**Kick-off: compact air cylinder for assembly machines**

Builders of small assembly machines need to push parts out of nests and into tracks where a standard cylinder is too long. We will sell them a compact double-acting pneumatic cylinder, ready to bolt in, with its tube connections, speed setting and pusher. We plan 50,000 a year at a middle price. Cost matters, but leaks and returns matter more. Processes and suppliers are open.

**Performance**
- Stroke 15 mm, tolerance +1.0/0.
- Plant air at 0.1 to 1.0 MPa; proof pressure 1.5 MPa.
- At 0.5 MPa: theoretical thrust 100 N out and 65 N back; 70 N usable while moving out.
- Moves 0.3 kg, carried on the customer's own guide, at up to 500 mm/s.
- Speed set separately for each direction, at the cylinder, with a screwdriver.
- Life: 3 million double strokes.

**Interfaces**
- Held by four M3 cap screws on a 20 mm square, from either end, heads sunk.
- Rod end takes the customer's M4 screws.
- Pusher plates up to 10 mm thick with a 4.5 mm hole can be clamped to the pusher.
- Retracted, the pushing face stands 40 to 50 mm ahead of the cylinder's front face.
- Air ports M5 to ISO 16030, as customers swap fittings.
- Tube 6 mm outside, ±0.1 mm, fitted and released by hand. Each tube can be aimed through at least half a turn about its port.

**Room and mass**
- Cylinder body within 32 x 32 mm and 38 mm long.
- With fittings, tubes leaving upward: 60 mm high from the underside, and 35 mm sideways from the rod's axis.
- Complete unit under 120 g.

**Environment**
- Indoors, clean and dry, 5 to 50 °C.

The designer's answer:

**What the thrust and the room fix**

The thrust sets the bore. At 0.5 MPa, 100 N needs 200 mm² of piston. A 12 mm bore gives 57 N, so it is out. A 16 mm bore has π·16²/4 = 201 mm² and gives 100.5 N, or 201 N at 1.0 MPa. A 20 mm bore would only eat wall.

The return stroke sets the rod. With an 8 mm rod (7.96 finished) the ring area is 151 mm², so 76 N at 0.5 MPa. A 10 mm rod would leave 61 N, below the 65 asked. A 6 mm rod with an M4 thread has 1 mm of wall before I cut any spanner flats.

One more load comes from the speed control. I throttle the exhaust, because throttling the supply lets a light load jump. At 1.0 MPa behind the piston, the trapped rod side can rise to 1.0 x 201/151 = 1.33 MPa. So I buy every seal for 16 bar, which also covers the proof pressure.

**A short body with one open end**

A tube with two caps needs two static seals and two fastenings. A plug at the rear, with its own ring groove and O-ring, takes about 6.5 mm where a solid wall takes 3.5. I therefore bore the body blind from the front and close it with a collar behind a DIN 472 19 x 1 circlip. The length adds up: 2.6 mm of lip and groove, 5.6 of collar, 15.3 of travel, 6.5 of piston and 3.5 of wall make 33.5 mm.

The section is 29 mm square with its corners trimmed to a 38 mm circle, and the port pad stands above it. At 50,000 a year it comes as extruded 6063-T6 bar, so the corner ribs, side recesses and port pad cost nothing per piece. Sawing, boring, drilling and tapping follow, then hard anodising for wear. The side wall is 4.5 mm at the recesses, so proof pressure gives only 1.5 x 8/4.5 = 2.7 MPa of hoop stress. Only 0.9 mm of web is left between the circlip groove and each front screw counterbore.

The ports are the tight spot. A pad level with the corner ribs would leave 6.5 mm from port face to bore. With 3.6 mm of full thread, the tap's lead and the drilled hole below it, 0.5 mm of that would be floor. The 4.5 mm of ISO 16030 would break through. My stud on its gasket enters only 3.2 mm, but customers swap fittings and are promised the full depth. So the port pad stands 4.5 - 3.6 = 0.9 mm above the ribs, which keeps the 0.5 mm of floor under the full thread. It makes the body 29.9 mm high and the whole unit under 55 mm, both within the room given. A 1.5 mm drilling behind each port opens at the very end of its chamber, so in service the piston seal never crosses an edge.

**Stops, bearings and side load**

The stops are metal on metal. A rubber bumper would give by an amount that changes with pressure and use up stroke tolerance. Raised bosses on the piston meet the collar and the bore's floor, and leave a ring of air round them so that pressure can start the next stroke. I set the stops 15.3 mm apart. The collar's float moves that between 15.25 and 15.4, which leaves turning scatter 0.25 mm before a cylinder falls under 15.

The price is impact energy. I estimate that the stops bear 0.038 J. With 0.3 kg and 21 g of piston, rod and pusher, 500 mm/s is ½ x 0.321 x 0.5² = 0.040 J, slightly too much; 480 mm/s is the limit. Three needle turns give about 350 mm/s going out, or 0.020 J. For the full 500, the stops must be cushioned before release, in a way that keeps the stroke between 15 and 16 mm from 0.1 to 1.0 MPa. The buffer's stiffness, its room in the short body and its life over 3 million double strokes have to be worked out. The model doesn't have this cushioning yet: it still shows bare metal stops.

The rod, 304 stainless, runs greased in the anodised 6061 collar with 0.065 mm of play. The piston's rim is the second bearing. Extended, these two span about 12.5 mm, while the pushing face is 60 mm ahead of the collar. One newton sideways there puts nearly 6 N on the collar's edge, so the load must stay on the customer's guide. I fit no wiper; clean surroundings allow that.

The piston is pressed onto a 5 mm spigot and the rod's tail is riveted into a countersink. A nut would add its height to the body. The return pull of 151 N shears the riveted edge at 151/(π x 5.03 x 0.9) = 11 MPa. The blow at the outer stop runs through the same edge, and that needs a test.

**Speed control on top of the ports**

I first look at sinking the needles into the body. Even at the full 32 mm there are only 8 mm beside the bore, and a needle with a check valve is longer than that. Laid lengthwise, a 7.5 mm check cup would leave almost no wall. So a controller stands on each port: a brass stem screwed into the M5 thread, with a housing that swivels round it.

A rubber cup on the stem folds for air going in and spreads for air coming back, which must then pass the needle. The needle has a 3° taper in a 2 mm seat and an M4 x 0.35 thread. One turn opens π x 2 x 0.35 x tan 3° = 0.115 mm². I estimate 115 mm/s per turn going out and 85 coming back, as the rear chamber displaces a third more air. So 500 mm/s takes a little over four turns out and nearly six back, where the taper is about to leave its seat.

At 100,000 housings a year, the sleeve with its side boss is a zinc die casting; from bar, most of the metal would be chips. Stem, seat ring and needle are round and come off bar lathes. The stem is C260, because its rim is rolled in over the needle so that nobody can unscrew it under pressure.

**Turning the tube upward**

A straight push-in fitting on the housing's side would end about 32 mm from the rod's axis, and the tube would still have to bend beyond the 35 mm limit. An elbow has its tube axis at 24.1 mm and ends at 30. It turns on a brass stud, so each tube has two axes to aim by.

The elbow body is moulded acetal. The stud's end is spread inside the knee, which holds the elbow without an undercut in the leg. In the socket lie an O-ring, a brass back ring, a toothed gripper of 0.18 mm spring strip, a barbed stainless guide and the release button.

The guide's barb takes the thrust of tube and seal: 1.5 x π x 8.4²/4 = 83 N at proof. That is about 21 MPa once its 0.125 mm step has bedded in, which acetal bears briefly. Creep and tube pull-out need tests.

**The pusher**

A stock M4 x 45 bolt in the rod, locked by one nut, makes the pushing face. Two washers and a pair of nuts clamp a plate. The bolt buckles at about 1.5 kN over its free 38 mm, against 201 N.

**Assembly and service**

I rivet piston and rod, fit the seals, slide both into the greased bore, then add collar and circlip and test for leaks. The controllers are built with their needles and rolled. The sockets are filled, the studs pushed in and flared. Controllers and elbows then go on at 1.2 N m, and the bolt last, with a spanner on the rod's flats. Pliers open the cylinder for new seals. Controllers and elbows are replaced whole. There are no cables; two 6 mm tubes run to a five-port valve outside.

**Check against the brief**

- Stroke: 15.25 to 15.4 mm with the collar's float, against 15 to 16. Not shown until the tolerances of the turned lengths are added up; they may take 0.25 mm.
- Thrust: met, 100.5 N out and 76 N back. The usable 70 N: to be tested, with 30 N left for friction and back pressure.
- Moving at 0.1 MPa, where the thrust is 20 N: to be tested.
- Proof pressure: met in the body, where 302 N on the circlip puts about 10 MPa on its groove, against a yield near 170 MPa; tube grip and guide barb to be tested.
- 0.3 kg at 500 mm/s: missed, about 480 by my estimate. Reaching 500 unladen: to be tested.
- Separate speed setting by screwdriver: met, one slotted needle per port.
- Life: to be tested.
- Leaks: open. The cylinder is tested before its fittings go on, so the complete unit needs a leak test of its own.
- M3 screws from either end, heads sunk: met, 3 mm heads in counterbores 3.5 mm deep. M4 rod end: met, 8 mm of full thread.
- Plates up to 10 mm: met; 13.3 mm lie free between the nuts as set.
- Pushing face: met, 44.4 mm.
- ISO 16030 ports: met, 4.5 mm of full thread in the body and in the housings.
- 6 mm tube, fitted and released by hand: to be tested.
- Aiming: met, at least 257° about each port with the neighbour left as set. An elbow can turn fully on its stud only when swung clear.
- Body: met, 29 x 29.9 x 33.5 mm.
- With fittings: met, under 55 mm high and 31 mm sideways.
- Mass: met on an estimate of 98 g, to be weighed.
- 5 to 50 °C: nitrile bears it. For the acetal it isn't shown; the creep test of the guide's barb must be run at 50 °C.
- Price: not costed.

design.py (build123d, millimetres) builds the pieces and their assembly, and ends with product, the parts list, where each made piece names the folder of its shop programs. Its other words: bodies: what moves as one, the first standing still; joins: how the copies of a body hold; joints: a tree, each at 0 in the pose drawn; after: joints that move first; holds_by: the pair that keeps a setting, or hand, or load; flexible: thin and springy; stops: copies that meet at the end of a range; order: each copy with the way it comes from, and how far; show: about six seconds of the product at work; stands: false if it is held, hung or bolted down; mounted: what a wall, door or bench holds; set: formed after fitting; bends: pressed aside as the other moves; carries: the load of its use; yearly: how many are made in a year; spec: the ratings, loads, sizes and flows of such a product; drives: what moves each axis; tools: tool points with their payload. Part 1 of 2:

FILE: design.py
"""Compact double-acting air cylinder, 16 mm bore and 15 mm stroke, with two speed controllers, two push-in elbows and a pusher bolt."""

import math

from build123d import *


# ---- Standard threads and seals
M4, M4_PITCH, M4_CORE = 4, 0.7, 3.3
M5, M5_PITCH, M5_CORE = 5, 0.8, 4.2
M5_NECK, M5_NECK_LENGTH = 4, 1.2  # thread relief of stems and studs, which centres the gasket
M5_LENGTH = 3.7  # stud end to ISO 16030, from the face that bears on the gasket; tightened to 1.2 N m
M5_BORE, M5_MOUTH = 2.4, 5.1  # airway of stems and studs, and countersink of a port
M5_LEAD = 1.5 * M5_PITCH  # of a bottoming tap, which needs as much again of drilled hole under its tip
GASKET_D, GASKET_T = 8.2, 0.5  # M5 steel gasket
GASKET_WEB, GASKET_RIDGE, GASKET_BORE, GASKET_LIP = 5.9, 5.6, 4.2, 0.08  # its rubber lip
TUBE_ORING = (14.2, 1)  # bore and cord
HOUSING_ORING = (6, 0.8)
NEEDLE_ORING = (1.8, 0.7)
STUD_ORING = (3.3, 1.2)
TUBE_SEAL = (5.5, 1.5)  # an O-ring, squeezed 20% by a 6 mm tube
LEAD = 0.3  # lead-in chamfer
EDGE = 0.15  # broken edge of small turned pieces
DRILL_POINT = 140

# ---- Cylinder body: the front face is z = 0, the ports look to +y
BORE, STROKE = 16, 15
TRAVEL = STROKE + 0.3  # between the stops: the stroke is sold as +1.0/0, so no cylinder may fall short of it
SIDE, CORNER_D = 29, 38
BODY_LENGTH = 18.5 + STROKE
RECESS_DEPTH, RECESS_FLOOR, RECESS_MOUTH = 2, 10.6, 16.2  # between the corner ribs
PAD_WIDTH, PAD_RISE = 9.6, 0.9  # carries the ports, and stands above the ribs to give them their full thread
PORT_FACE = SIDE / 2 + PAD_RISE  # from the bore's axis
PROFILE_R = 0.5
MOUNT_PITCH, MOUNT_D, MOUNT_HEAD_D, MOUNT_HEAD_DEPTH = 20, 3.5, 6.5, 3.5  # for M3 cap screws
REAR_WALL = 3.5
BORE_DEPTH = BODY_LENGTH - REAR_WALL
SEAT_D, SEAT_DEPTH = 19, 4.3  # takes the collar's flange
BORE_RAMP_D, BORE_RAMP = 16.4, 0.5  # eases the seals into the bore
RING_GROOVE_D, RING_GROOVE_W, RING_LIP = 20, 1.1, 1.5  # for a DIN 472 19 x 1, the smallest whose lugs pass the collar's nose
RING_T, RING_BACK, RING_LUG, RING_HOLE, RING_GAP = 1, 2.2, 4.1, 2, 5
PORTS = (8, BODY_LENGTH - 5.5)  # from the front face
BODY_TAPPED = 4.5 + M5_LEAD  # 4.5 of full thread, to ISO 16030, which leaves a floor of 0.5 over the bore
AIRWAY_D, AIRWAY_SHIFT = 1.5, (0.3, 1.1)  # each drilling lies behind its port's middle, clear of the seals
COLLAR_AT = RING_LIP + RING_GROOVE_W

# ---- Collar: the face that the ring holds is z = 0
ROD_BORE = 8
COLLAR_BORE = 8.05  # 8.025 once hard anodised, which leaves the rod 0.065 of play
COLLAR_FLANGE_D, COLLAR_D = SEAT_D - 0.15, BORE - 0.1  # the spigot centres it; both leave room for the anodising
COLLAR_FLANGE = SEAT_DEPTH - COLLAR_AT - 0.05  # so that the ring always finds its groove
COLLAR_LENGTH = 5.6
COLLAR_NOSE_D, COLLAR_NOSE = 10, 2.3
COLLAR_RELIEF_D, COLLAR_RELIEF = 14, 0.9  # lets the front port's air in
TUBE_GROOVE_D, TUBE_GROOVE_W, TUBE_GROOVE_AT = 14.4, 1.3, 2.6
ROD_GROOVE_D, ROD_GROOVE_W, ROD_GROOVE_AT = 11, 2.5, 1
ROD_SEAL_H, LIP_PRESS = 2, 0.18  # height, and what each free lip stands out

# ---- Piston: its front boss is z = 0
PISTON_AT = COLLAR_AT + COLLAR_LENGTH + TRAVEL
PISTON_D, PISTON_LENGTH = BORE - 0.08, BORE_DEPTH - PISTON_AT
FRONT_BOSS_D, FRONT_BOSS = 11, 0.4  # the bosses are the end stops
REAR_BOSS_D, REAR_BOSS = 9.5, 1.5
PISTON_GROOVE_D, PISTON_GROOVE_W, PISTON_GROOVE_AT = 11, 2.4, 1.5
PISTON_HOLE, PISTON_SINK = 5, 1.1  # the countersink takes the rod's riveted tail
PISTON_SEAL_W, PISTON_SEAL_CROWN = 1.9, 1.1

# ---- Rod: its nose is z = 0
ROD_D, ROD_OUT = ROD_BORE - 0.04, 3.5
ROD_LENGTH = ROD_OUT + PISTON_AT
ROD_RAMP, ROD_RAMP_ANGLE = 1, 30
ROD_FLATS, ROD_FLAT_LENGTH, ROD_FLAT_R = 6, 3.2, 2
ROD_TAPPED, ROD_DRILLED = 10, 11.5  # M4 x 0.7: 8 mm of full thread, and the tap's lead
SPIGOT_D = PISTON_HOLE + 0.025  # airtight press fit
RIVET_HEAD = 0.9

# ---- Speed controller: z is the height over the port face, the side port looks to +y
HOUSING_D, HOUSING_BORE, HOUSING_FOOT, HOUSING_TOP = 9.8, 7.5, 1.1, 11.6
HOUSING_BACK, HOUSING_DRAFT, HOUSING_CORNER, HOUSING_EDGE = 5.1, 2, 0.8, 0.4  # the squared side
HOUSING_MOUTH, HOUSING_RAMP = 8, 0.4  # eases the cup and the O-rings in
BOSS_Z, BOSS_END, BOSS_ROOT_D, BOSS_END_D, BOSS_EDGE = 6.8, 12.2, 8.8, 8.5, 0.4
SEAM_W, SEAM_H = 0.3, 0.08  # the die's parting line, down the sleeve and along the boss
HOUSING_TAPPED = 4.5 + M5_LEAD  # 4.5 of full thread, to ISO 16030
SIDE_AIRWAY_D, SIDE_AIRWAY_Z = 1.8, 7.9  # opens above the flange that backs the check cup
LAND_D = HOUSING_BORE - 0.06  # of stem and seat ring
SWIVEL_GROOVE_D, SWIVEL_GROOVE_W = 6.2, 1
LOWER_GROOVE_AT, UPPER_GROOVE_AT = 1.55, 9.8
SEAT_RING_D, SEAT_RING_FLANGE, SEAT_RING_TOP, SEAT_RING_BORE = 8.6, 1, 2.9, 5.1  # clamped between the stem's waist and the gasket
JOURNAL_D = SEAT_RING_BORE - 0.05  # slip fit, so that the thin brass ring bears no hoop stress; the gasket keeps it on a loose controller
STEM_TIP = GASKET_T - M5_LENGTH
WAIST_D, WAIST_TOP = 6.4, 9.2  # clamps the seat ring; air passes round it
CUP_GROOVE_D, CUP_GROOVE_AT, CUP_GROOVE_W, CUP_H = 4.5, 4.5, 1.7, 1.6
BACKING_D, BACKING_AT, BACKING_T = HOUSING_BORE - 0.3, CUP_GROOVE_AT + CUP_GROOVE_W, 0.35  # carries the cup's whole heel, and leaves 3.5 mm2 for the supply
HEAD_D, HEAD_AT, HEX_AT, HEX_TOP, HEX_FLATS, HEX_BEVEL = 9.8, 11.8, 12.6, 16.3, 8.8, 0.45  # for a 9 mm spanner
CROWN_FOOT_D, CROWN_D, CROWN_HOLE, CROWN_TOP, CROWN_STOP = 6.2, 4.4, 3.5, 17.5, 17.1  # rolled in over the needle
CROWN_BLEND, CROWN_EDGE = 0.8, 0.4
STEM_BORE_TOP = 4.6
ORIFICE_D, ORIFICE_Z = 2, 6.2  # the needle's seat, reamed
NEEDLE_BORE = 3
NEEDLE_THREAD, NEEDLE_PITCH, NEEDLE_CORE = 4, 0.35, 3.65  # M4 x 0.35
STEM_DRILLED_TO, STEM_TAPPED_TO = 11.3, 11.85
CROSS_HOLE_D = 1
CROSS_HOLES = (3.7, BACKING_AT + BACKING_T + CROSS_HOLE_D / 2)  # under and over the check cup

# ---- Needle: z as for the controller, with the needle shut
# Each turn opens 0.11 mm2, which lets the rod go out 115 mm/s faster and in 85; beyond six turns the taper leaves its seat.
NEEDLE_TRAVEL, NEEDLE_SET = 8 * NEEDLE_PITCH, 3 * NEEDLE_PITCH  # from shut to clear of its seat, and as set
NEEDLE_TAPER, NEEDLE_REACH = 3, 2.5  # half angle, and how far the tip stands in the seat
NEEDLE_D, NEEDLE_D_AT = NEEDLE_BORE - 0.06, 7.2
NEEDLE_GROOVE_D, NEEDLE_GROOVE_W, NEEDLE_GROOVE_AT = 1.9, 0.9, 7.6
NEEDLE_THREAD_AT = 12.4
NEEDLE_SHOULDER = CROWN_STOP - NEEDLE_TRAVEL  # meets the crown when the needle is open
NEEDLE_HEAD_D, NEEDLE_TOP, SLOT_W, SLOT_DEPTH = 3.3, 15.3, 0.5, 0.7  # for a 0.4 x 2.5 screwdriver
NEEDLE_TIP = ORIFICE_Z - NEEDLE_REACH

# ---- Elbow stud: the face on the gasket is z = 0
STUD_FLATS, STUD_CORNER_D, STUD_HEX = 7, 7.8, 6.5
STUD_SHOULDER_D, STUD_SHOULDER = 6.9, 0.5  # bears on the gasket
LEG_BORE, PILOT_BORE = 5.2, 3.6  # the elbow turns on a journal and a pilot, with the O-ring between them
MOULDED_PLAY = 0.2  # of stud, back ring and button in their bores
STUD_JOURNAL_D, STUD_PILOT_D = LEG_BORE - MOULDED_PLAY, PILOT_BORE - MOULDED_PLAY
STUD_JOURNAL, STUD_GLAND, STUD_PILOT = 1.8, 1.6, 1.7  # their lengths, from the hexagon
FLARE_D, FLARE_CONE, FLARE_LENGTH, FLARE_PLAY = 4.2, 0.2, 0.65, 0.05  # the pilot's end, spread inside the knee by a drift through the airway

# ---- Push-in elbow for 6 mm tube: the axes cross at the origin, the socket looks to +z, the leg to -y
TUBE_BORE, TUBE_STOP, CORE_TAPER = 6.2, 3.4, 0.1  # for tube of 6 +-0.1
LEG_D, LEG_LENGTH, LEG_PLAY, LEG_DRAFT = 7.4, 4.7, 0.2, 0.6
KNEE_D = 7
KNEE_ROOM_D, KNEE_WALL = 5.2, STUD_JOURNAL + STUD_GLAND + STUD_PILOT - LEG_PLAY - LEG_LENGTH  # the airway is a half round, on whose flat wall the stud's flare bears
STEP_D, STEP_AT = 9.4, 2.3
SOCKET_D, SOCKET_AT, SOCKET_BEVEL, SOCKET_TOP = 11.8, 4.4, 0.4, 14.1
SEAL_SEAT_D, SEAL_SEAT_AT = 8.35, 5.4
SOCKET_BORE, BACK_RING_AT, BACK_RING_FLOOR, BACK_RING_ROOM = 9.8, 7.5, 0.6, 7.4  # takes back ring, gripper and guide
BACK_RING_D, BACK_RING_DISH = SOCKET_BORE - MOULDED_PLAY, 20  # dished, so that the gripper's rim rolls about its outer edge
# The gripper's rim is its spring: each tooth presses on a 6 mm tube with 1.2 N, and 4 to 6 N on the button lift them off it.
GRIPPER_AT, GRIPPER_T, GRIPPER_D, GRIPPER_HOLE, GRIPPER_ROOT_D, GRIPPER_BITE_D = 10.6, 0.18, 9.7, 8.8, 8.2, 5.7
GRIPPER_SLOT = 0.3  # between back ring and guide
TEETH, TOOTH_ANGLE, TOOTH_R = 6, 55, 0.75
TOOTH_W, TOOTH_FILLET = 1.3, 0.2  # wider than the button's slits, so that every tooth is lifted
GUIDE_FOOT, GUIDE_FOOT_BORE = GRIPPER_AT + GRIPPER_SLOT, 8.5
GUIDE_LIP_D, GUIDE_TOP = 10.6, SOCKET_TOP + 0.2  # the lip stops on the socket's rim and so sets the gripper's slot
GUIDE_D = SOCKET_BORE + 0.1  # the press fit only centres it
BARB_D, BARB_AT, BARB_LENGTH = SOCKET_BORE + 0.35, 12.2, 0.9  # takes the thrust of tube and seal; it and its moulded bed stretch the socket by 3.6%
BUTTON_D, BUTTON_T, BUTTON_TRAVEL, BUTTON_EDGE = 11.2, 1.5, 0.6, 0.4
BUTTON_FLOAT = 0.4  # free lift before the hooks catch, so that the nose never holds the teeth open
BUTTON_AT = GUIDE_TOP + BUTTON_TRAVEL
BUTTON_TOP = BUTTON_AT + BUTTON_T
WINDOW_W = 3  # two windows under the flange
SLEEVE_D = 7.6
GUIDE_BORE = SLEEVE_D + MOULDED_PLAY
HOOK_D, HOOK_AT, HOOK_LAND, SLIT_W = 8.3, 12.1, 0.3, 1.1  # a slit under each window lets the hooks spring into the guide
NOSE_D, NOSE_ROOT_D, NOSE_LENGTH = 6.7, 7, 0.5  # only its edge meets the teeth, which stay under 68 degrees and so push it back
ELBOW_AT = BOSS_END + GASKET_T + STUD_HEX + LEG_PLAY + LEG_LENGTH  # from the needle's axis to the socket's

# ---- Pusher: ISO 4017 M4 x 45, ISO 4032 nuts, ISO 7089 washers
BOLT_LENGTH, BOLT_HEAD, BOLT_FLATS, BOLT_IN = 45, 2.8, 7, 6.9
NUT_T, NUTS_FROM_HEAD = 3.2, 13.6
WASHER_D, WASHER_BORE, WASHER_T, WASHER_GAP = 9, 4.3, 0.8, 0.25

# ---- How the hand-set parts stand, in degrees (front, rear)
SWIVELS, ELBOW_TILTS = (-3, 7), (-10.5, 10)
STEM_TURNS, SLOT_TURNS, STUD_TURNS, BUTTON_TURNS = (23, 20), (-40, -72), (15, -5), (0, 76)
ROD_TURN, BOLT_TURN, LOCK_NUT_TURN, NUT_PAIR_TURN = 47, 17, -18, -9


def tan(degrees):
    return math.tan(math.radians(degrees))


def point_length(d):
    return d / 2 / tan(DRILL_POINT / 2)


def revolved(*section, mode=Mode.ADD):
    """Turns a half section, given as (diameter, z), about Z."""
    with BuildSketch(Plane.XZ) as half:
        Polygon(*[(d / 2, z) for d, z in section], align=None)
    revolve(half.sketch, Axis.Z, mode=mode)


def turned(*contour, mode=Mode.ADD):
    """All that lies between a contour and the axis."""
    revolved((0, contour[0][1]), *contour, (0, contour[-1][1]), mode=mode)


def groove(floor_d, rim_d, z, width):
    """A ring groove from z upward."""
    revolved((floor_d, z), (rim_d, z), (rim_d, z + width), (floor_d, z + width), mode=Mode.SUBTRACT)


def air_port(tapped):
    """The room of an M5 x 0.8 port under z = 0, tapped so deep at the tap's tip."""
    with BuildPart() as port:
        turned((M5_MOUTH, 0), (M5, (M5 - M5_MOUTH) / 2), (M5, -tapped), (M5_CORE, -tapped), (M5_CORE, -tapped - M5_LEAD))
    return port.part


def m5_end(face):
    """The contour of an M5 x 0.8 male end under a face, from its tip."""
    tip, neck, flank = face - M5_LENGTH, face - M5_NECK_LENGTH, (M5 - M5_NECK) / 2
    return [(M5_NECK, tip), (M5, tip + flank), (M5, neck), (M5_NECK, neck), (M5_NECK, face)]


def hexagon(flats, z0, z1):
    """A hexagon whose corners are bevelled by 30 degrees at both ends."""
    face_d, corner_d, bevel = 0.98 * flats, 1.18 * flats, 0.1 * flats * tan(30)
    with BuildSketch(Plane.XY.offset(z0)) as outline:
        RegularPolygon(flats / 2, 6, major_radius=False)
    extrude(outline.sketch, z1 - z0)
    turned((face_d, z0), (corner_d, z0 + bevel), (corner_d, z1 - bevel), (face_d, z1), mode=Mode.INTERSECT)


def circle_at(part, d, z):
    """The edge of a turned part that has this diameter and height."""
    return min(part.edges().filter_by(GeomType.CIRCLE), key=lambda edge: math.hypot(edge.radius - d / 2, edge.arc_center.Z - z))


# ---------------------------------------------------------------- cylinder

def body_profile():
    """The extruded section: four corner ribs, a recess in each side, and the port pad in the upper one."""
    rim, floor = SIDE / 2, SIDE / 2 - RECESS_DEPTH
    with BuildSketch() as profile:
        Rectangle(SIDE, SIDE)
        Circle(CORNER_D / 2, mode=Mode.INTERSECT)
        with PolarLocations(0, 4):
            Polygon((-RECESS_FLOOR / 2, floor), (RECESS_FLOOR / 2, floor), (RECESS_MOUTH / 2, rim), (-RECESS_MOUTH / 2, rim), align=None, mode=Mode.SUBTRACT)
        Polygon((-RECESS_FLOOR / 2, floor), (RECESS_FLOOR / 2, floor), (PAD_WIDTH / 2, PORT_FACE), (-PAD_WIDTH / 2, PORT_FACE), align=None)
        fillet(profile.vertices(), PROFILE_R)
    return profile.sketch


BODY_BORE = [(SEAT_D + 2 * LEAD, 0), (SEAT_D, -LEAD), (SEAT_D, -SEAT_DEPTH), (BORE_RAMP_D, -SEAT_DEPTH), (BORE, -SEAT_DEPTH - BORE_RAMP), (BORE, -BORE_DEPTH)]


def make_body():
    profile, port = body_profile(), air_port(BODY_TAPPED)
    port_face = Plane((0, PORT_FACE, 0), x_dir=(0, 0, -1), z_dir=(0, 1, 0))
    with BuildPart() as body:
        extrude(profile, BODY_LENGTH, dir=(0, 0, -1))
        turned(*BODY_BORE, mode=Mode.SUBTRACT)
        groove(RING_GROOVE_D, BORE, -COLLAR_AT, RING_GROOVE_W)
        with Locations(Plane.XY, Plane((0, 0, -BODY_LENGTH), z_dir=(0, 0, -1))), GridLocations(MOUNT_PITCH, MOUNT_PITCH, 2, 2):
            CounterBoreHole(MOUNT_D / 2, MOUNT_HEAD_D / 2, MOUNT_HEAD_DEPTH, BODY_LENGTH / 2)
        for at, shift in zip(PORTS, AIRWAY_SHIFT):
            with Locations(port_face * Pos(at, 0)):
                add(port, mode=Mode.SUBTRACT)
            with Locations(port_face * Pos(at + shift, 0)):
                Hole(AIRWAY_D / 2, SIDE / 2)
    return body.part


COLLAR_SPIGOT_END = COLLAR_RELIEF - COLLAR_LENGTH
COLLAR_NOSE_SIDE = [(COLLAR_NOSE_D - 2 * LEAD, COLLAR_NOSE), (COLLAR_NOSE_D, COLLAR_NOSE - LEAD), (COLLAR_NOSE_D, 0), (COLLAR_FLANGE_D - 2 * EDGE, 0), (COLLAR_FLANGE_D, -EDGE)]
COLLAR_AIR_SIDE = [(COLLAR_RELIEF_D - 2 * LEAD, -COLLAR_LENGTH), (COLLAR_RELIEF_D, LEAD - COLLAR_LENGTH), (COLLAR_RELIEF_D, COLLAR_SPIGOT_END), (COLLAR_D - 2 * LEAD, COLLAR_SPIGOT_END),
                   (COLLAR_D, COLLAR_SPIGOT_END + LEAD), (COLLAR_D, -COLLAR_FLANGE), (COLLAR_FLANGE_D, -COLLAR_FLANGE)]


def make_collar():
    with BuildPart() as collar:
        turned(*COLLAR_NOSE_SIDE, *reversed(COLLAR_AIR_SIDE))
        turned((COLLAR_BORE + 2 * EDGE, COLLAR_NOSE), (COLLAR_BORE, COLLAR_NOSE - EDGE), (COLLAR_BORE, LEAD - COLLAR_LENGTH), (COLLAR_BORE + 2 * LEAD, -COLLAR_LENGTH), mode=Mode.SUBTRACT)
        groove(TUBE_GROOVE_D, BORE, -TUBE_GROOVE_AT - TUBE_GROOVE_W, TUBE_GROOVE_W)
        groove(ROD_GROOVE_D, ROD_D, -ROD_GROOVE_AT - ROD_GROOVE_W, ROD_GROOVE_W)
    return collar.part


PISTON_RIM_END = REAR_BOSS - PISTON_LENGTH
PISTON_FRONT = [(FRONT_BOSS_D, 0), (FRONT_BOSS_D + 2 * FRONT_BOSS, -FRONT_BOSS), (PISTON_D - 2 * LEAD, -FRONT_BOSS), (PISTON_D, -FRONT_BOSS - LEAD)]
PISTON_REAR = [(REAR_BOSS_D - 2 * EDGE, -PISTON_LENGTH), (REAR_BOSS_D, EDGE - PISTON_LENGTH), (REAR_BOSS_D, PISTON_RIM_END), (PISTON_D - 2 * LEAD, PISTON_RIM_END), (PISTON_D, PISTON_RIM_END + LEAD)]


def make_piston():
    with BuildPart() as piston:
        turned(*PISTON_FRONT, *reversed(PISTON_REAR))
        turned((PISTON_HOLE + 2 * LEAD, 0), (PISTON_HOLE, -LEAD), (PISTON_HOLE, PISTON_SINK - PISTON_LENGTH), (PISTON_HOLE + 2 * PISTON_SINK, -PISTON_LENGTH), mode=Mode.SUBTRACT)
        groove(PISTON_GROOVE_D, BORE, -PISTON_GROOVE_AT - PISTON_GROOVE_W, PISTON_GROOVE_W)
    return piston.part


ROD_NOSE_D = ROD_D - 2 * ROD_RAMP * tan(ROD_RAMP_ANGLE)
RIVET_AT = PISTON_SINK - PISTON_LENGTH - ROD_LENGTH
ROD_TAIL = [(SPIGOT_D, RIVET_AT), (SPIGOT_D + 2 * RIVET_HEAD, RIVET_AT - RIVET_HEAD)]  # riveted into the piston's countersink


def make_rod(tail=ROD_TAIL):
    with BuildPart() as rod:
        turned((ROD_NOSE_D, 0), (ROD_D, -ROD_RAMP), (ROD_D, EDGE - ROD_LENGTH), (ROD_D - 2 * EDGE, -ROD_LENGTH), (SPIGOT_D, -ROD_LENGTH), *tail)
        revolved((0, 0), (M4 + 2 * EDGE, 0), (M4, -EDGE), (M4, -ROD_TAPPED), (M4_CORE, -ROD_TAPPED), (M4_CORE, -ROD_DRILLED), (0, -ROD_DRILLED - point_length(M4_CORE)), mode=Mode.SUBTRACT)
        with BuildSketch(Plane.XZ):  # spanner flats, which run out in a radius that the rod seal can pass
            with Locations((ROD_FLATS / 2 + ROD_BORE / 2, 0), (-ROD_FLATS / 2 - ROD_BORE / 2, 0)):
                RectangleRounded(ROD_BORE, 2 * (ROD_FLAT_LENGTH + ROD_FLAT_R), ROD_FLAT_R)
        extrude(amount=ROD_BORE, both=True, mode=Mode.SUBTRACT)
    return rod.part


def make_retaining_ring():
    outer = RING_GROOVE_D / 2
    reach, across = outer - RING_LUG + RING_HOLE, RING_GAP / 2 + RING_HOLE
    turn = math.asin(across / reach)
    with BuildPart() as ring:
        with BuildSketch() as flat:
            Circle(outer + RING_BACK)
            with Locations((0, -0.2 * RING_BACK)):
                Circle(outer - 0.8 * RING_BACK, mode=Mode.SUBTRACT)  # the ring thins toward its lugs
            with Locations(Rot(0, 0, math.degrees(turn)) * Pos(-RING_GAP / 4, -outer)):
                Rectangle(2 * RING_HOLE + RING_GAP / 2, 2 * RING_LUG)
            mirror(about=Plane.YZ)
            Circle(outer, mode=Mode.INTERSECT)
            Rectangle(RING_GAP, 2 * outer, align=(Align.CENTER, Align.MAX), mode=Mode.SUBTRACT)
            fillet(flat.vertices(), 0.2 * RING_BACK)
            with Locations(*[(side * across, -reach * math.cos(turn)) for side in (-1, 1)]):
                Circle(RING_HOLE / 2, mode=Mode.SUBTRACT)
        extrude(amount=RING_T)
    return ring.part


def u_cup(bore, outside, height):
    """A lip ring, free: the heel is z = 0 and the lips open to -z."""
    w, press = outside - bore, 2 * LIP_PRESS
    revolved((bore, 0), (outside - 0.2 * w, 0), (outside - 0.2 * w, -0.35 * height), (outside + press, -0.85 * height), (outside - 0.12 * w, -height), (bore + 0.55 * w, -0.5 * height),
             (bore + 0.45 * w, -0.5 * height), (bore + 0.2 * w, -height), (bore - press, -0.85 * height), (bore, -0.35 * height))


def make_rod_seal():
    with BuildPart() as seal:
        u_cup(ROD_BORE, ROD_GROOVE_D, ROD_SEAL_H)
    return seal.part


def make_piston_seal():
    bore, crown, half = PISTON_GROOVE_D - LIP_PRESS, BORE + 3 * LIP_PRESS, PISTON_SEAL_W / 2
    with BuildPart() as seal:
        with BuildSketch(Plane.XZ) as section:
            Polygon((bore / 2, -half), (crown / 2 - PISTON_SEAL_CROWN, -half), (crown / 2, -half / 4), (crown / 2, half / 4), (crown / 2 - PISTON_SEAL_CROWN, half), (bore / 2, half), align=None)
            fillet(section.vertices(), LEAD)
        revolve(axis=Axis.Z)
    return seal.part


def o_ring(bore, cord):
    with BuildPart() as ring:
        Torus((bore + cord) / 2, cord / 2)
    return ring.part


def make_tube_gasket():
    return o_ring(*TUBE_ORING)


# ---------------------------------------------------------------- speed controller

def seam(start, end, out):
    """A low ridge on a cast face that looks toward out."""
    run = Vector(end) - Vector(start)
    with BuildSketch(Plane(start, x_dir=out, z_dir=run)) as ridge:
        Polygon((SEAM_H, 0), (-SEAM_H, SEAM_W), (-SEAM_H, -SEAM_W), align=None)
    extrude(ridge.sketch, run.length, dir=run.normalized())


def housing_outside():
    """The cast sleeve, squared off toward its side boss."""
    r = HOUSING_D / 2
    corner = HOUSING_BACK - r * tan(HOUSING_DRAFT)
    with BuildPart() as housing:
        with BuildSketch(Plane.XY.offset(HOUSING_FOOT)) as plan:
            Circle(r)
            Polygon((r, 0), (r, corner), (0, HOUSING_BACK), (-r, corner), (-r, 0), align=None)
            fillet([v for v in plan.vertices() if abs(v.Y - corner) < 1e-6], HOUSING_CORNER)
        extrude(amount=HOUSING_TOP - HOUSING_FOOT)
        fillet([edge for face in housing.faces().filter_by(Axis.Z) for edge in face.edges()], HOUSING_EDGE)
        with BuildSketch(Plane.XY.offset(BOSS_Z)) as boss:
            Polygon((0, r / 2), (BOSS_ROOT_D / 2, r / 2), (BOSS_ROOT_D / 2, r), (BOSS_END_D / 2, BOSS_END), (0, BOSS_END), align=None)
            fillet(boss.vertices().group_by(Axis.Y)[-1].sort_by(Axis.X)[-1], BOSS_EDGE)
        revolve(axis=Axis((0, 0, BOSS_Z), (0, 1, 0)))
        seam((0, -r, HOUSING_FOOT + 2 * HOUSING_EDGE), (0, -r, HOUSING_TOP - 2 * HOUSING_EDGE), (0, -1, 0))
        for side in (-1, 1):
            root, end = (Vector(0, y, BOSS_Z + side * d / 2) for y, d in ((r, BOSS_ROOT_D), (BOSS_END, BOSS_END_D)))
            along = (end - root).normalized()
            seam(root + along * BOSS_EDGE, end - along * 2 * BOSS_EDGE, along.cross(Vector(-side, 0, 0)))
    return housing.part


def make_housing():
    outside, port = housing_outside(), air_port(HOUSING_TAPPED)
    with BuildPart() as housing:
        add(outside)
        turned((HOUSING_MOUTH, HOUSING_FOOT), (HOUSING_BORE, HOUSING_FOOT + HOUSING_RAMP), (HOUSING_BORE, HOUSING_TOP - HOUSING_RAMP), (HOUSING_MOUTH, HOUSING_TOP), mode=Mode.SUBTRACT)
        with Locations(Plane((0, BOSS_END, BOSS_Z), z_dir=(0, 1, 0))):
            add(port, mode=Mode.SUBTRACT)
        with Locations(Plane((0, BOSS_END, SIDE_AIRWAY_Z), z_dir=(0, 1, 0))):
            Hole(SIDE_AIRWAY_D / 2, BOSS_END)
    return housing.part


STEM_SHANK = [(JOURNAL_D, GASKET_T + EDGE), (JOURNAL_D, SEAT_RING_TOP), (WAIST_D, SEAT_RING_TOP), (WAIST_D, BACKING_AT), (BACKING_D, BACKING_AT),
              (BACKING_D, WAIST_TOP), (LAND_D, WAIST_TOP + LEAD), (LAND_D, HEAD_AT), (HEAD_D - 2 * EDGE, HEAD_AT), (HEAD_D, HEAD_AT + EDGE)]
STEM_HEAD = [(HEAD_D, HEX_TOP - HEX_BEVEL), (HEAD_D - 2 * HEX_BEVEL / tan(30), HEX_TOP), (CROWN_FOOT_D, HEX_TOP)]
CROWN = [(CROWN_D, CROWN_TOP), (CROWN_HOLE, CROWN_TOP), (CROWN_HOLE, CROWN_STOP), (NEEDLE_THREAD, CROWN_STOP - (NEEDLE_THREAD - CROWN_HOLE) / 2)]
STEM_INSIDE = [(NEEDLE_THREAD, STEM_TAPPED_TO), (NEEDLE_CORE, STEM_TAPPED_TO), (NEEDLE_CORE, STEM_DRILLED_TO), (NEEDLE_BORE, STEM_DRILLED_TO - point_length(NEEDLE_CORE - NEEDLE_BORE)),
               (NEEDLE_BORE, ORIFICE_Z), (ORIFICE_D, ORIFICE_Z), (ORIFICE_D, STEM_BORE_TOP + point_length(M5_BORE - ORIFICE_D)), (M5_BORE, STEM_BORE_TOP), (M5_BORE, STEM_TIP)]


def make_stem(crown=CROWN):
    with BuildPart() as stem:
        revolved(*m5_end(GASKET_T)[:-1], (M5_NECK, GASKET_T + EDGE), *STEM_SHANK, *STEM_HEAD, *crown, *STEM_INSIDE)
        if crown == CROWN:  # rolling rounds its foot and its lip
            fillet(circle_at(stem, CROWN_FOOT_D, HEX_TOP), CROWN_BLEND)
            fillet(circle_at(stem, CROWN_D, CROWN_TOP), CROWN_EDGE)
        groove(CUP_GROOVE_D, HEAD_D, CUP_GROOVE_AT, CUP_GROOVE_W)
        groove(WAIST_D, HEAD_D, BACKING_AT + BACKING_T, WAIST_TOP - BACKING_AT - BACKING_T)
        groove(SWIVEL_GROOVE_D, HEAD_D, UPPER_GROOVE_AT, SWIVEL_GROOVE_W)
        with BuildSketch(Plane.XY.offset(HEX_AT)):
            Circle(HEAD_D)
            RegularPolygon(HEX_FLATS / 2, 6, major_radius=False, mode=Mode.SUBTRACT)
        extrude(amount=CROWN_TOP - HEX_AT, mode=Mode.SUBTRACT)
        with Locations(*[Plane((0, 0, z), z_dir=(0, 1, 0)) for z in CROSS_HOLES]):
            Cylinder(CROSS_HOLE_D / 2, HEAD_D, mode=Mode.SUBTRACT)
    return stem.part


SEAT_RING_OUTSIDE = [(LAND_D - 2 * EDGE, SEAT_RING_TOP), (LAND_D, SEAT_RING_TOP - EDGE), (LAND_D, SEAT_RING_FLANGE), (SEAT_RING_D, SEAT_RING_FLANGE), (SEAT_RING_D, GASKET_T)]


def make_seat_ring():
    with BuildPart() as ring:
        revolved(*SEAT_RING_OUTSIDE, (SEAT_RING_BORE, GASKET_T), (SEAT_RING_BORE, SEAT_RING_TOP - EDGE), (SEAT_RING_BORE + 2 * EDGE, SEAT_RING_TOP))
        groove(SWIVEL_GROOVE_D, SEAT_RING_D, LOWER_GROOVE_AT, SWIVEL_GROOVE_W)
    return ring.part


NEEDLE_FLANK = (NEEDLE_THREAD - NEEDLE_HEAD_D) / 2
NEEDLE_CONE = [(ORIFICE_D + 2 * (z - ORIFICE_Z) * tan(NEEDLE_TAPER), z) for z in (NEEDLE_TIP + LEAD, NEEDLE_D_AT)]
NEEDLE_POINT = [(NEEDLE_CONE[0][0] - 2 * LEAD, NEEDLE_TIP), *NEEDLE_CONE, (NEEDLE_D - 2 * EDGE, NEEDLE_D_AT), (NEEDLE_D, NEEDLE_D_AT + EDGE),
                (NEEDLE_D, NEEDLE_THREAD_AT), (NEEDLE_HEAD_D, NEEDLE_THREAD_AT), (NEEDLE_THREAD, NEEDLE_THREAD_AT + NEEDLE_FLANK)]
NEEDLE_HEAD = [(NEEDLE_HEAD_D - 2 * EDGE, NEEDLE_TOP), (NEEDLE_HEAD_D, NEEDLE_TOP - EDGE), (NEEDLE_HEAD_D, NEEDLE_SHOULDER + (CROWN_HOLE - NEEDLE_HEAD_D) / 2),
               (NEEDLE_THREAD, NEEDLE_SHOULDER - (NEEDLE_THREAD - CROWN_HOLE) / 2)]


def make_needle():
    with BuildPart() as needle:
        turned(*NEEDLE_POINT, *reversed(NEEDLE_HEAD))
        groove(NEEDLE_GROOVE_D, NEEDLE_BORE, NEEDLE_GROOVE_AT, NEEDLE_GROOVE_W)
        with Locations((0, 0, NEEDLE_TOP)):
            Box(NEEDLE_THREAD, SLOT_W, 2 * SLOT_DEPTH, mode=Mode.SUBTRACT)
    return needle.part


def make_check_cup():
    with BuildPart() as cup:
        u_cup(CUP_GROOVE_D, HOUSING_BORE, CUP_H)
    return cup.part


def make_housing_o_ring():
    return o_ring(*HOUSING_ORING)


def make_needle_o_ring():
    return o_ring(*NEEDLE_ORING)


def make_gasket_ring():
    with BuildPart() as ring:
        with BuildSketch():
            Circle(GASKET_D / 2)
            Circle(GASKET_WEB / 2, mode=Mode.SUBTRACT)
        extrude(amount=GASKET_T)
    return ring.part


def make_gasket_lip():
    with BuildPart() as lip:
        revolved((GASKET_WEB, 0), (GASKET_WEB, GASKET_T), (GASKET_RIDGE, GASKET_T + GASKET_LIP), (M5, GASKET_T - GASKET_LIP), (GASKET_BORE, GASKET_T - 2 * GASKET_LIP),
                 (GASKET_BORE, 2 * GASKET_LIP), (M5, GASKET_LIP), (GASKET_RIDGE, -GASKET_LIP))
    return lip.part


# ---------------------------------------------------------------- push-in elbow

STUD_BEVEL = (STUD_CORNER_D - STUD_SHOULDER_D) / 2 * tan(30)
STUD_FOOT = [(STUD_SHOULDER_D, 0), (STUD_SHOULDER_D, STUD_SHOULDER), (STUD_CORNER_D, STUD_SHOULDER + STUD_BEVEL)]
STUD_SWIVEL = [(STUD_PILOT_D, STUD_HEX + STUD_JOURNAL), (STUD_JOURNAL_D - EDGE, STUD_HEX + STUD_JOURNAL), (STUD_JOURNAL_D, STUD_HEX + STUD_JOURNAL - EDGE), (STUD_JOURNAL_D, STUD_HEX),
               (STUD_SHOULDER_D, STUD_HEX), (STUD_CORNER_D, STUD_HEX - STUD_BEVEL)]
FLARE_AT = STUD_HEX + STUD_JOURNAL + STUD_GLAND + STUD_PILOT + FLARE_PLAY
FLARE = [(STUD_PILOT_D, FLARE_AT), (FLARE_D, FLARE_AT + FLARE_CONE), (FLARE_D, FLARE_AT + FLARE_LENGTH), (M5_BORE, FLARE_AT + FLARE_LENGTH)]


def make_stud(end=FLARE):
    with BuildPart() as stud:
        revolved((M5_BORE, -M5_LENGTH), *m5_end(0), *STUD_FOOT, *reversed(STUD_SWIVEL), *end)
        with BuildSketch():
            Circle(STUD_CORNER_D)
            RegularPolygon(STUD_FLATS / 2, 6, major_radius=False, mode=Mode.SUBTRACT)
        extrude(amount=STUD_HEX, mode=Mode.SUBTRACT)
    return stud.part


LEG_END = Plane((0, -LEG_LENGTH, 0), x_dir=(1, 0, 0), z_dir=(0, 1, 0))


def elbow_outside():
    with BuildPart() as elbow:
        with BuildSketch():  # the leg, which ends in the round knee
            with BuildLine():
                knee = CenterArc((0, 0), LEG_D / 2, 0, 90)
                Polyline(knee @ 1, (0, -LEG_LENGTH), (LEG_D / 2 - LEG_LENGTH * tan(LEG_DRAFT), -LEG_LENGTH), knee @ 0)
            make_face()
        revolve(axis=Axis.Y)
        turned((KNEE_D, 0), (KNEE_D, STEP_AT - LEAD), (STEP_D, STEP_AT), (STEP_D, SOCKET_AT), (SOCKET_D, SOCKET_AT + SOCKET_BEVEL), (SOCKET_D, SOCKET_TOP - EDGE), (SOCKET_D - 2 * EDGE, SOCKET_TOP))
    return elbow.part


def socket_room():
    """The bore for guide, gripper and back ring with the barb's bed, steps for seal and tube, and the airway down into the knee."""
    with BuildPart() as airway:
        with BuildSketch(Plane.XZ):
            with BuildLine():
                floor = CenterArc((0, 0), (KNEE_ROOM_D - CORE_TAPER) / 2, -90, 90)
                Polyline(floor @ 1, (KNEE_ROOM_D / 2, TUBE_STOP + LEAD), (0, TUBE_STOP + LEAD), floor @ 0)
            make_face()
        revolve(axis=Axis.Z)
        split(bisect_by=Plane((0, KNEE_WALL, 0), z_dir=(0, 1, tan(LEG_DRAFT))))
        fillet(airway.faces().sort_by(Axis.Y)[0].edges().sort_by(Axis.Z)[:-1], LEAD)
    with BuildPart() as room:
        turned((SOCKET_BORE + LEAD, SOCKET_TOP), (SOCKET_BORE, SOCKET_TOP - LEAD), (SOCKET_BORE, BARB_AT + (BARB_D - SOCKET_BORE) / 2), (BARB_D, BARB_AT), (BARB_D, BARB_AT - EDGE),
               (SOCKET_BORE, BARB_AT - BARB_LENGTH), (SOCKET_BORE, GRIPPER_AT), (SOCKET_BORE - CORE_TAPER, BACK_RING_AT),
               (SEAL_SEAT_D + CORE_TAPER, BACK_RING_AT), (SEAL_SEAT_D, SEAL_SEAT_AT), (TUBE_BORE + CORE_TAPER, SEAL_SEAT_AT), (TUBE_BORE, TUBE_STOP))
        fillet([circle_at(room, SEAL_SEAT_D, SEAL_SEAT_AT), circle_at(room, TUBE_BORE, TUBE_STOP)], LEAD)
        add(airway.part)
    return room.part


def leg_room():
    """The swivel's two bores, from the leg's end into the knee. Nothing in them is undercut."""
    step = STUD_JOURNAL + STUD_GLAND - LEG_PLAY
    with BuildPart() as room:
        turned((LEG_BORE + LEAD, 0), (LEG_BORE, LEAD), (LEG_BORE, step), (PILOT_BORE + LEAD, step), (PILOT_BORE, step + EDGE), (PILOT_BORE, step + STUD_PILOT + EDGE))
        fillet(circle_at(room, LEG_BORE, step), LEAD)
    return room.part


def make_elbow_body():
    outside, socket, leg = elbow_outside(), socket_room(), leg_room()
    with BuildPart() as elbow:
        add(outside)
        add(socket, mode=Mode.SUBTRACT)
        with Locations(LEG_END):
            add(leg, mode=Mode.SUBTRACT)
    return elbow.part


def make_stud_o_ring():
    return o_ring(*STUD_ORING)


def make_tube_seal():
    return o_ring(*TUBE_SEAL)


BACK_RING_INSIDE = [(BACK_RING_D, GRIPPER_AT), (GUIDE_FOOT_BORE, GRIPPER_AT - (BACK_RING_D - GUIDE_FOOT_BORE) / 2 * tan(BACK_RING_DISH)), (BACK_RING_ROOM, BACK_RING_AT + BACK_RING_FLOOR),
                    (TUBE_BORE + 2 * LEAD, BACK_RING_AT + BACK_RING_FLOOR), (TUBE_BORE, BACK_RING_AT + BACK_RING_FLOOR - LEAD), (TUBE_BORE, BACK_RING_AT)]


def make_back_ring():
    """Keeps the seal off the teeth, and carries the gripper's rim at its outer edge."""
    with BuildPart() as ring:
        revolved(*BACK_RING_INSIDE, (BACK_RING_D, BACK_RING_AT))
    return ring.part


TOOTH_SIN, TOOTH_COS = math.sin(math.radians(TOOTH_ANGLE)), math.cos(math.radians(TOOTH_ANGLE))
TOOTH_KNEE = (GRIPPER_ROOT_D / 2 - (TOOTH_R + GRIPPER_T) * TOOTH_SIN, (TOOTH_R + GRIPPER_T) * TOOTH_COS - TOOTH_R)  # where the upper face leaves the bend
TOOTH_LENGTH = (TOOTH_KNEE[0] - GRIPPER_BITE_D / 2) / TOOTH_COS


def gripper_flat(tip):
    """The rim and its teeth before they are bent, as far in as the radius tip."""
    with BuildSketch() as flat:
        Circle(GRIPPER_D / 2)
        Circle(GRIPPER_HOLE / 2, mode=Mode.SUBTRACT)
        with PolarLocations(tip, TEETH):
            Rectangle(GRIPPER_HOLE / 2 - tip, TOOTH_W, align=(Align.MIN, Align.CENTER))
        fillet([v for v in flat.face().inner_wires()[0].vertices() if math.isclose(math.hypot(v.X, v.Y), GRIPPER_HOLE / 2)], TOOTH_FILLET)
    return flat.sketch


def make_gripper():
    """A flat spring rim with teeth that point down the socket; a pull on the tube turns their edges into it."""
    rim = gripper_flat(GRIPPER_ROOT_D / 2)
    with BuildPart() as tooth:
        with BuildSketch(Plane.XZ):
            with BuildLine():
                bend = CenterArc((GRIPPER_ROOT_D / 2, -TOOTH_R), TOOTH_R + GRIPPER_T / 2, 90, TOOTH_ANGLE)
                PolarLine(bend @ 1, TOOTH_LENGTH, direction=bend % 1)
            trace(line_width=GRIPPER_T)
        extrude(amount=TOOTH_W / 2, both=True)
    with BuildPart() as gripper:
        extrude(rim, GRIPPER_T)
        with PolarLocations(0, TEETH):
            add(tooth.part)
    return gripper.part


GUIDE_OUTSIDE = [(GUIDE_D - LEAD, GUIDE_FOOT), (GUIDE_D, GUIDE_FOOT + LEAD), (GUIDE_D, BARB_AT - 2 * BARB_LENGTH / 3), (BARB_D, BARB_AT - EDGE),
                 (BARB_D, BARB_AT), (GUIDE_D, BARB_AT), (GUIDE_D, SOCKET_TOP), (GUIDE_LIP_D, SOCKET_TOP), (GUIDE_LIP_D, GUIDE_TOP)]
GUIDE_INSIDE = [(GUIDE_FOOT_BORE, GUIDE_FOOT), (GUIDE_FOOT_BORE, HOOK_AT + BUTTON_FLOAT), (GUIDE_BORE, HOOK_AT + BUTTON_FLOAT), (GUIDE_BORE, GUIDE_TOP - LEAD), (GUIDE_BORE + 2 * LEAD, GUIDE_TOP)]


def make_guide():
    """A barbed ring: its foot backs the gripper up to the teeth, its bore leads the button, and the step between them catches the hooks."""
    with BuildPart() as guide:
        revolved(*GUIDE_OUTSIDE, *reversed(GUIDE_INSIDE))
    return guide.part


NOSE_AT = GRIPPER_AT + TOOTH_KNEE[1] - (TOOTH_KNEE[0] - NOSE_D / 2) * tan(TOOTH_ANGLE)  # the nose lies on the gripper's teeth


def make_button():
    with BuildPart() as button:
        turned((NOSE_D, NOSE_AT), (NOSE_ROOT_D, NOSE_AT + NOSE_LENGTH), (HOOK_D, HOOK_AT - HOOK_LAND), (HOOK_D, HOOK_AT), (SLEEVE_D, HOOK_AT), (SLEEVE_D, BUTTON_AT),
               (BUTTON_D, BUTTON_AT), (BUTTON_D, BUTTON_TOP))
        fillet(button.edges().group_by(Axis.Z)[-1], BUTTON_EDGE)
        turned((TUBE_BORE, NOSE_AT), (TUBE_BORE, BUTTON_TOP - EDGE), (TUBE_BORE + 2 * EDGE, BUTTON_TOP), mode=Mode.SUBTRACT)
        with Locations((0, 0, BUTTON_AT)):
            for width, foot in ((WINDOW_W, HOOK_AT), (SLIT_W, NOSE_AT)):
                Box(BUTTON_D, width, BUTTON_AT - foot, align=(Align.CENTER, Align.CENTER, Align.MAX), mode=Mode.SUBTRACT)
    return button.part


# ---------------------------------------------------------------- pusher

def make_bolt():
    with BuildPart() as bolt:
        hexagon(BOLT_FLATS, 0, BOLT_HEAD)
        turned((M4, 0), (M4, (M4 - M4_CORE) / 2 - BOLT_LENGTH), (M4_CORE, -BOLT_LENGTH))
    return bolt.part


def make_nut():
    with BuildPart() as nut:
        hexagon(BOLT_FLATS, 0, NUT_T)
        Hole(M4 / 2)
    return nut.part


def make_washer():
    with BuildPart() as washer:
        with BuildSketch():
            Circle(WASHER_D / 2)
            Circle(WASHER_BORE / 2, mode=Mode.SUBTRACT)
        extrude(amount=WASHER_T)
    return washer.part


# ---------------------------------------------------------------- places

def on_bore(depth, turn=0):
    """On the cylinder's axis, so far behind the front face; +z is the way the rod goes out."""
    return Location(Plane((depth, 0, SIDE / 2), x_dir=(0, -1, 0), z_dir=(-1, 0, 0))) * Rot(0, 0, turn)


def on_port(k, height=0, turn=0):
    return Location((PORTS[k], 0, SIDE / 2 + PORT_FACE + height), (0, 0, turn))


def on_boss(k, out=0, turn=0):
    """On a housing's side port, so far out from its face."""
    return on_port(k, BOSS_Z, SWIVELS[k]) * Pos(0, BOSS_END + out, 0) * Rot(-90, 0, 0) * Rot(0, 0, turn)


def on_elbow(k, height=0, turn=0):
    return on_port(k, BOSS_Z, SWIVELS[k]) * Pos(0, ELBOW_AT, 0) * Rot(0, ELBOW_TILTS[k], 0) * Location((0, 0, height), (0, 0, turn))


def spot(place):
    return list(place.position)


def way(place):
    return list(Plane(place).z_dir)

BOTH = (0, 1)  # front and rear
PISTON_SEAL_AT = PISTON_AT + PISTON_GROOVE_AT + PISTON_GROOVE_W / 2
BOLT_AT = BOLT_IN - ROD_OUT - BOLT_LENGTH
NUTS_AT = [BOLT_AT + NUTS_FROM_HEAD + n * NUT_T for n in (1, 2)]
WASHERS_AT = [-ROD_OUT - NUT_T - WASHER_GAP - n * (WASHER_T + WASHER_GAP) for n in (0, 1)]

if __name__ == "__main__":
    housing, stem, seat_ring, needle, check_cup = make_housing(), make_stem(), make_seat_ring(), make_needle(), make_check_cup()
    stud, elbow_body, tube_seal = make_stud(), make_elbow_body(), make_tube_seal()
    back_ring, gripper, guide, button = make_back_ring(), make_gripper(), make_guide(), make_button()
    housing_o_ring, needle_o_ring, stud_o_ring = make_housing_o_ring(), make_needle_o_ring(), make_stud_o_ring()
    gasket_ring, gasket_lip, nut, washer = make_gasket_ring(), make_gasket_lip(), make_nut(), make_washer()
    gasket_places = [on_port(k) for k in BOTH] + [on_boss(k) for k in BOTH]
    assembly = Compound(children=[
        on_bore(0) * make_body(),  # Body-1
        on_bore(COLLAR_AT) * make_collar(),  # Collar-1
        on_bore(COLLAR_AT) * make_retaining_ring(),  # Retaining ring-1
        on_bore(COLLAR_AT + ROD_GROOVE_AT) * make_rod_seal(),  # Rod seal-1
        on_bore(COLLAR_AT + TUBE_GROOVE_AT + TUBE_GROOVE_W / 2) * make_tube_gasket(),  # Tube gasket-1
        on_bore(-ROD_OUT, ROD_TURN) * make_rod(),  # Rod-1
        on_bore(PISTON_AT) * make_piston(),  # Piston-1
        on_bore(PISTON_SEAL_AT) * make_piston_seal(),  # Piston seal-1
        on_bore(BOLT_AT, BOLT_TURN) * make_bolt(),  # Bolt-1
        on_bore(-ROD_OUT, LOCK_NUT_TURN) * nut,  # Nut-1
        *[on_bore(at, NUT_PAIR_TURN) * nut for at in NUTS_AT],  # Nut
        *[on_bore(at) * washer for at in WASHERS_AT],  # Washer
        *[place * gasket_ring for place in gasket_places],  # Gasket ring
        *[place * gasket_lip for place in gasket_places],  # Gasket lip
        *[on_port(k, 0, STEM_TURNS[k]) * stem for k in BOTH],  # Stem
        *[on_port(k) * seat_ring for k in BOTH],  # Seat ring
        *[on_port(k, BACKING_AT) * check_cup for k in BOTH],  # Check cup
        *[on_port(k, z + SWIVEL_GROOVE_W / 2) * housing_o_ring for z in (UPPER_GROOVE_AT, LOWER_GROOVE_AT) for k in BOTH],  # Housing O-ring
        *[on_port(k, NEEDLE_SET, SLOT_TURNS[k]) * needle for k in BOTH],  # Needle
        *[on_port(k, NEEDLE_SET + NEEDLE_GROOVE_AT + NEEDLE_GROOVE_W / 2) * needle_o_ring for k in BOTH],  # Needle O-ring
        *[on_port(k, 0, SWIVELS[k]) * housing for k in BOTH],  # Housing
        *[on_boss(k, GASKET_T, STUD_TURNS[k]) * stud for k in BOTH],  # Stud
        *[on_boss(k, GASKET_T + STUD_HEX + STUD_JOURNAL + STUD_GLAND / 2) * stud_o_ring for k in BOTH],  # Stud O-ring
        *[on_elbow(k) * elbow_body for k in BOTH],  # Elbow body
        *[on_elbow(k, (SEAL_SEAT_AT + BACK_RING_AT) / 2) * tube_seal for k in BOTH],  # Tube seal
        *[on_elbow(k) * back_ring for k in BOTH],  # Back ring
        *[on_elbow(k, GRIPPER_AT) * gripper for k in BOTH],  # Gripper
        *[on_elbow(k) * guide for k in BOTH],  # Guide
        *[on_elbow(k, 0, BUTTON_TURNS[k]) * button for k in BOTH],  # Button
    ])


def thread(male, d, pitch, start, end):
    return {"male": male, "d": d, "pitch": pitch, "from": start, "to": end}


def bought_o_ring(size):
    return {"bought": "ORING %gx%g" % size, "material": "rubber NBR", "finish": "black rubber"}


ENDS = [(k, end, k + 1) for k, end in enumerate(("front", "rear"))]
OUT, UP, DOWN = [-1, 0, 0], [0, 0, 1], [0, 0, -1]
# Metering out at 1.0 MPa raises the rod side to 1.33 MPa, so every seal is bought for 16 bar, above the proof pressure.
GASKET = {"bought": "bonded seal M5, 4.2 x 8.2 x 0.5, self-centring, stainless steel and nitrile, 16 bar"}
NEEDLE_RANGE = [-360 * NEEDLE_SET / NEEDLE_PITCH, 360 * (NEEDLE_TRAVEL - NEEDLE_SET) / NEEDLE_PITCH]
WASHER_RUN = WASHERS_AT[1] - WASHER_T - NUTS_AT[1]  # from the outer washer to the pair of nuts
WASHER_RANGES = ([-WASHER_GAP, WASHER_RUN + WASHER_GAP], [-WASHER_GAP, WASHER_RUN])
SWIVEL_RANGES = ([-14, 243], [-246.5, 14.5])  # each ends against the other port's fittings
RATED_MPA, MOST_MPA, PROOF_MPA = 0.5, 1.0, 1.5
CHAMBERS = (PISTON_AT - STROKE / 2, BORE_DEPTH - REAR_BOSS / 2)
PISTON_AREA = math.pi * BORE ** 2 / 4

product = {
    "name": "Compact air cylinder, 16 mm bore, 15 mm stroke, with speed controllers and push-in elbows",
    "yearly": 50000,
    "pieces": {
        "Body": {"folder": "body", "material": "aluminium 6063-T6", "finish": "hard anodised aluminium",
                 "threads": [thread(False, M5, M5_PITCH, [0, PORT_FACE, -at], [0, PORT_FACE - BODY_TAPPED, -at]) for at in PORTS]},
        "Collar": {"folder": "collar", "material": "aluminium 6061-T6", "finish": "hard anodised aluminium"},
        "Piston": {"folder": "piston", "material": "aluminium 6061-T6", "finish": "aluminium"},  # chromated and greased; it runs on the bore's hard anodising
        "Rod": {"folder": "rod", "material": "stainless steel 304", "finish": "stainless steel", "set": True,
                "threads": [thread(False, M4, M4_PITCH, [0, 0, 0], [0, 0, -ROD_TAPPED])]},
        "Retaining ring": {"bought": "bore circlip DIN 472 19 x 1, groove 20 x 1.1", "material": "spring steel", "finish": "blackened spring steel", "grams": 0.8, "flexible": True},
        "Rod seal": {"bought": "pneumatic rod seal 8 x 11 x 2, NBR u-cup, 16 bar", "material": "rubber NBR", "finish": "black rubber", "grams": 0.09},
        "Piston seal": {"bought": "pneumatic piston seal 16 x 11 x 1.9, NBR, double acting, 16 bar", "material": "rubber NBR", "finish": "black rubber", "grams": 0.24},
        "Tube gasket": bought_o_ring(TUBE_ORING),
        "Bolt": {"bought": "ISO4017 M4x45", "finish": "stainless steel"},
        "Nut": {"bought": "ISO4032 M4", "finish": "stainless steel"},
        "Washer": {"bought": "ISO7089 M4", "finish": "stainless steel"},
        "Gasket ring": {**GASKET, "material": "stainless steel", "finish": "stainless steel", "grams": 0.1},
        "Gasket lip": {**GASKET, "material": "rubber NBR", "finish": "black rubber", "grams": 0.005},
        "Housing": {"folder": "housing", "material": "zinc", "finish": "nickel",
                    "threads": [thread(False, M5, M5_PITCH, [0, BOSS_END, BOSS_Z], [0, BOSS_END - HOUSING_TAPPED, BOSS_Z])]},
        "Stem": {"folder": "stem", "material": "brass C260", "finish": "nickel", "set": True,  # a brass that bears the rolling of its crown
                 "threads": [thread(True, M5, M5_PITCH, [0, 0, STEM_TIP], [0, 0, GASKET_T - M5_NECK_LENGTH]),
                             thread(False, NEEDLE_THREAD, NEEDLE_PITCH, [0, 0, CROWN_STOP], [0, 0, STEM_TAPPED_TO])]},
        "Seat ring": {"folder": "seat_ring", "material": "brass C360", "finish": "nickel"},
        "Needle": {"folder": "needle", "material": "brass C360", "finish": "nickel",
                   "threads": [thread(True, NEEDLE_THREAD, NEEDLE_PITCH, [0, 0, NEEDLE_THREAD_AT], [0, 0, NEEDLE_SHOULDER])]},
        "Check cup": {"bought": "miniature u-cup seal 4.5 x 7.5 x 1.6, HNBR, 16 bar", "material": "rubber NBR", "finish": "black rubber", "grams": 0.04},
        "Housing O-ring": bought_o_ring(HOUSING_ORING),
        "Needle O-ring": bought_o_ring(NEEDLE_ORING),
        "Stud": {"folder": "stud", "material": "brass C260", "finish": "brass", "set": True,  # a brass that bears the flaring of its pilot
                 "threads": [thread(True, M5, M5_PITCH, [0, 0, -M5_LENGTH], [0, 0, -M5_NECK_LENGTH])]},
        "Stud O-ring": bought_o_ring(STUD_ORING),
        "Elbow body": {"folder": "elbow_body", "material": "acetal (POM)", "finish": "#dedbcd plastic"},
        "Tube seal": bought_o_ring(TUBE_SEAL),
        "Back ring": {"folder": "back_ring", "material": "brass C360", "finish": "brass"},
        "Gripper": {"folder": "gripper", "material": "stainless spring steel 301", "finish": "stainless steel", "flexible": True},
        "Guide": {"folder": "guide", "material": "stainless steel 303", "finish": "stainless steel"},
        "Button": {"folder": "button", "material": "acetal (POM)", "finish": "#e6e4d6 plastic"},
    },
    "bodies": {
        "frame": ["Body-1"],
        "piston seal": ["Piston seal-1"],
        "rod": ["Rod-1", "Piston-1", "Bolt-1", "Nut-1", "Nut-2", "Nut-3"],
        "inner washer": ["Washer-1"],
        "outer washer": ["Washer-2"],
        **{f"{end} needle": [f"Needle-{n}", f"Needle O-ring-{n}"] for k, end, n in ENDS},
        **{f"{end} housing": [f"Housing-{n}", f"Stud-{n}", f"Stud O-ring-{n}", f"Gasket ring-{n + 2}", f"Gasket lip-{n + 2}"] for k, end, n in ENDS},
        **{f"{end} elbow": [f"Elbow body-{n}", f"Tube seal-{n}", f"Back ring-{n}", f"Gripper-{n}", f"Guide-{n}"] for k, end, n in ENDS},
        **{f"{end} button": [f"Button-{n}"] for k, end, n in ENDS},
    },
    "joins": [
        ["Rod-1", "Piston-1", "press"],
        ["Rod-1", "Piston-1", "stake"],
        ["Retaining ring-1", "Body-1", "snap"],
        *[[f"Button-{n}", f"Guide-{n}", "snap"] for k, end, n in ENDS],
        *[[f"Guide-{n}", f"Elbow body-{n}", how] for k, end, n in ENDS for how in ("press", "snap")],
    ],
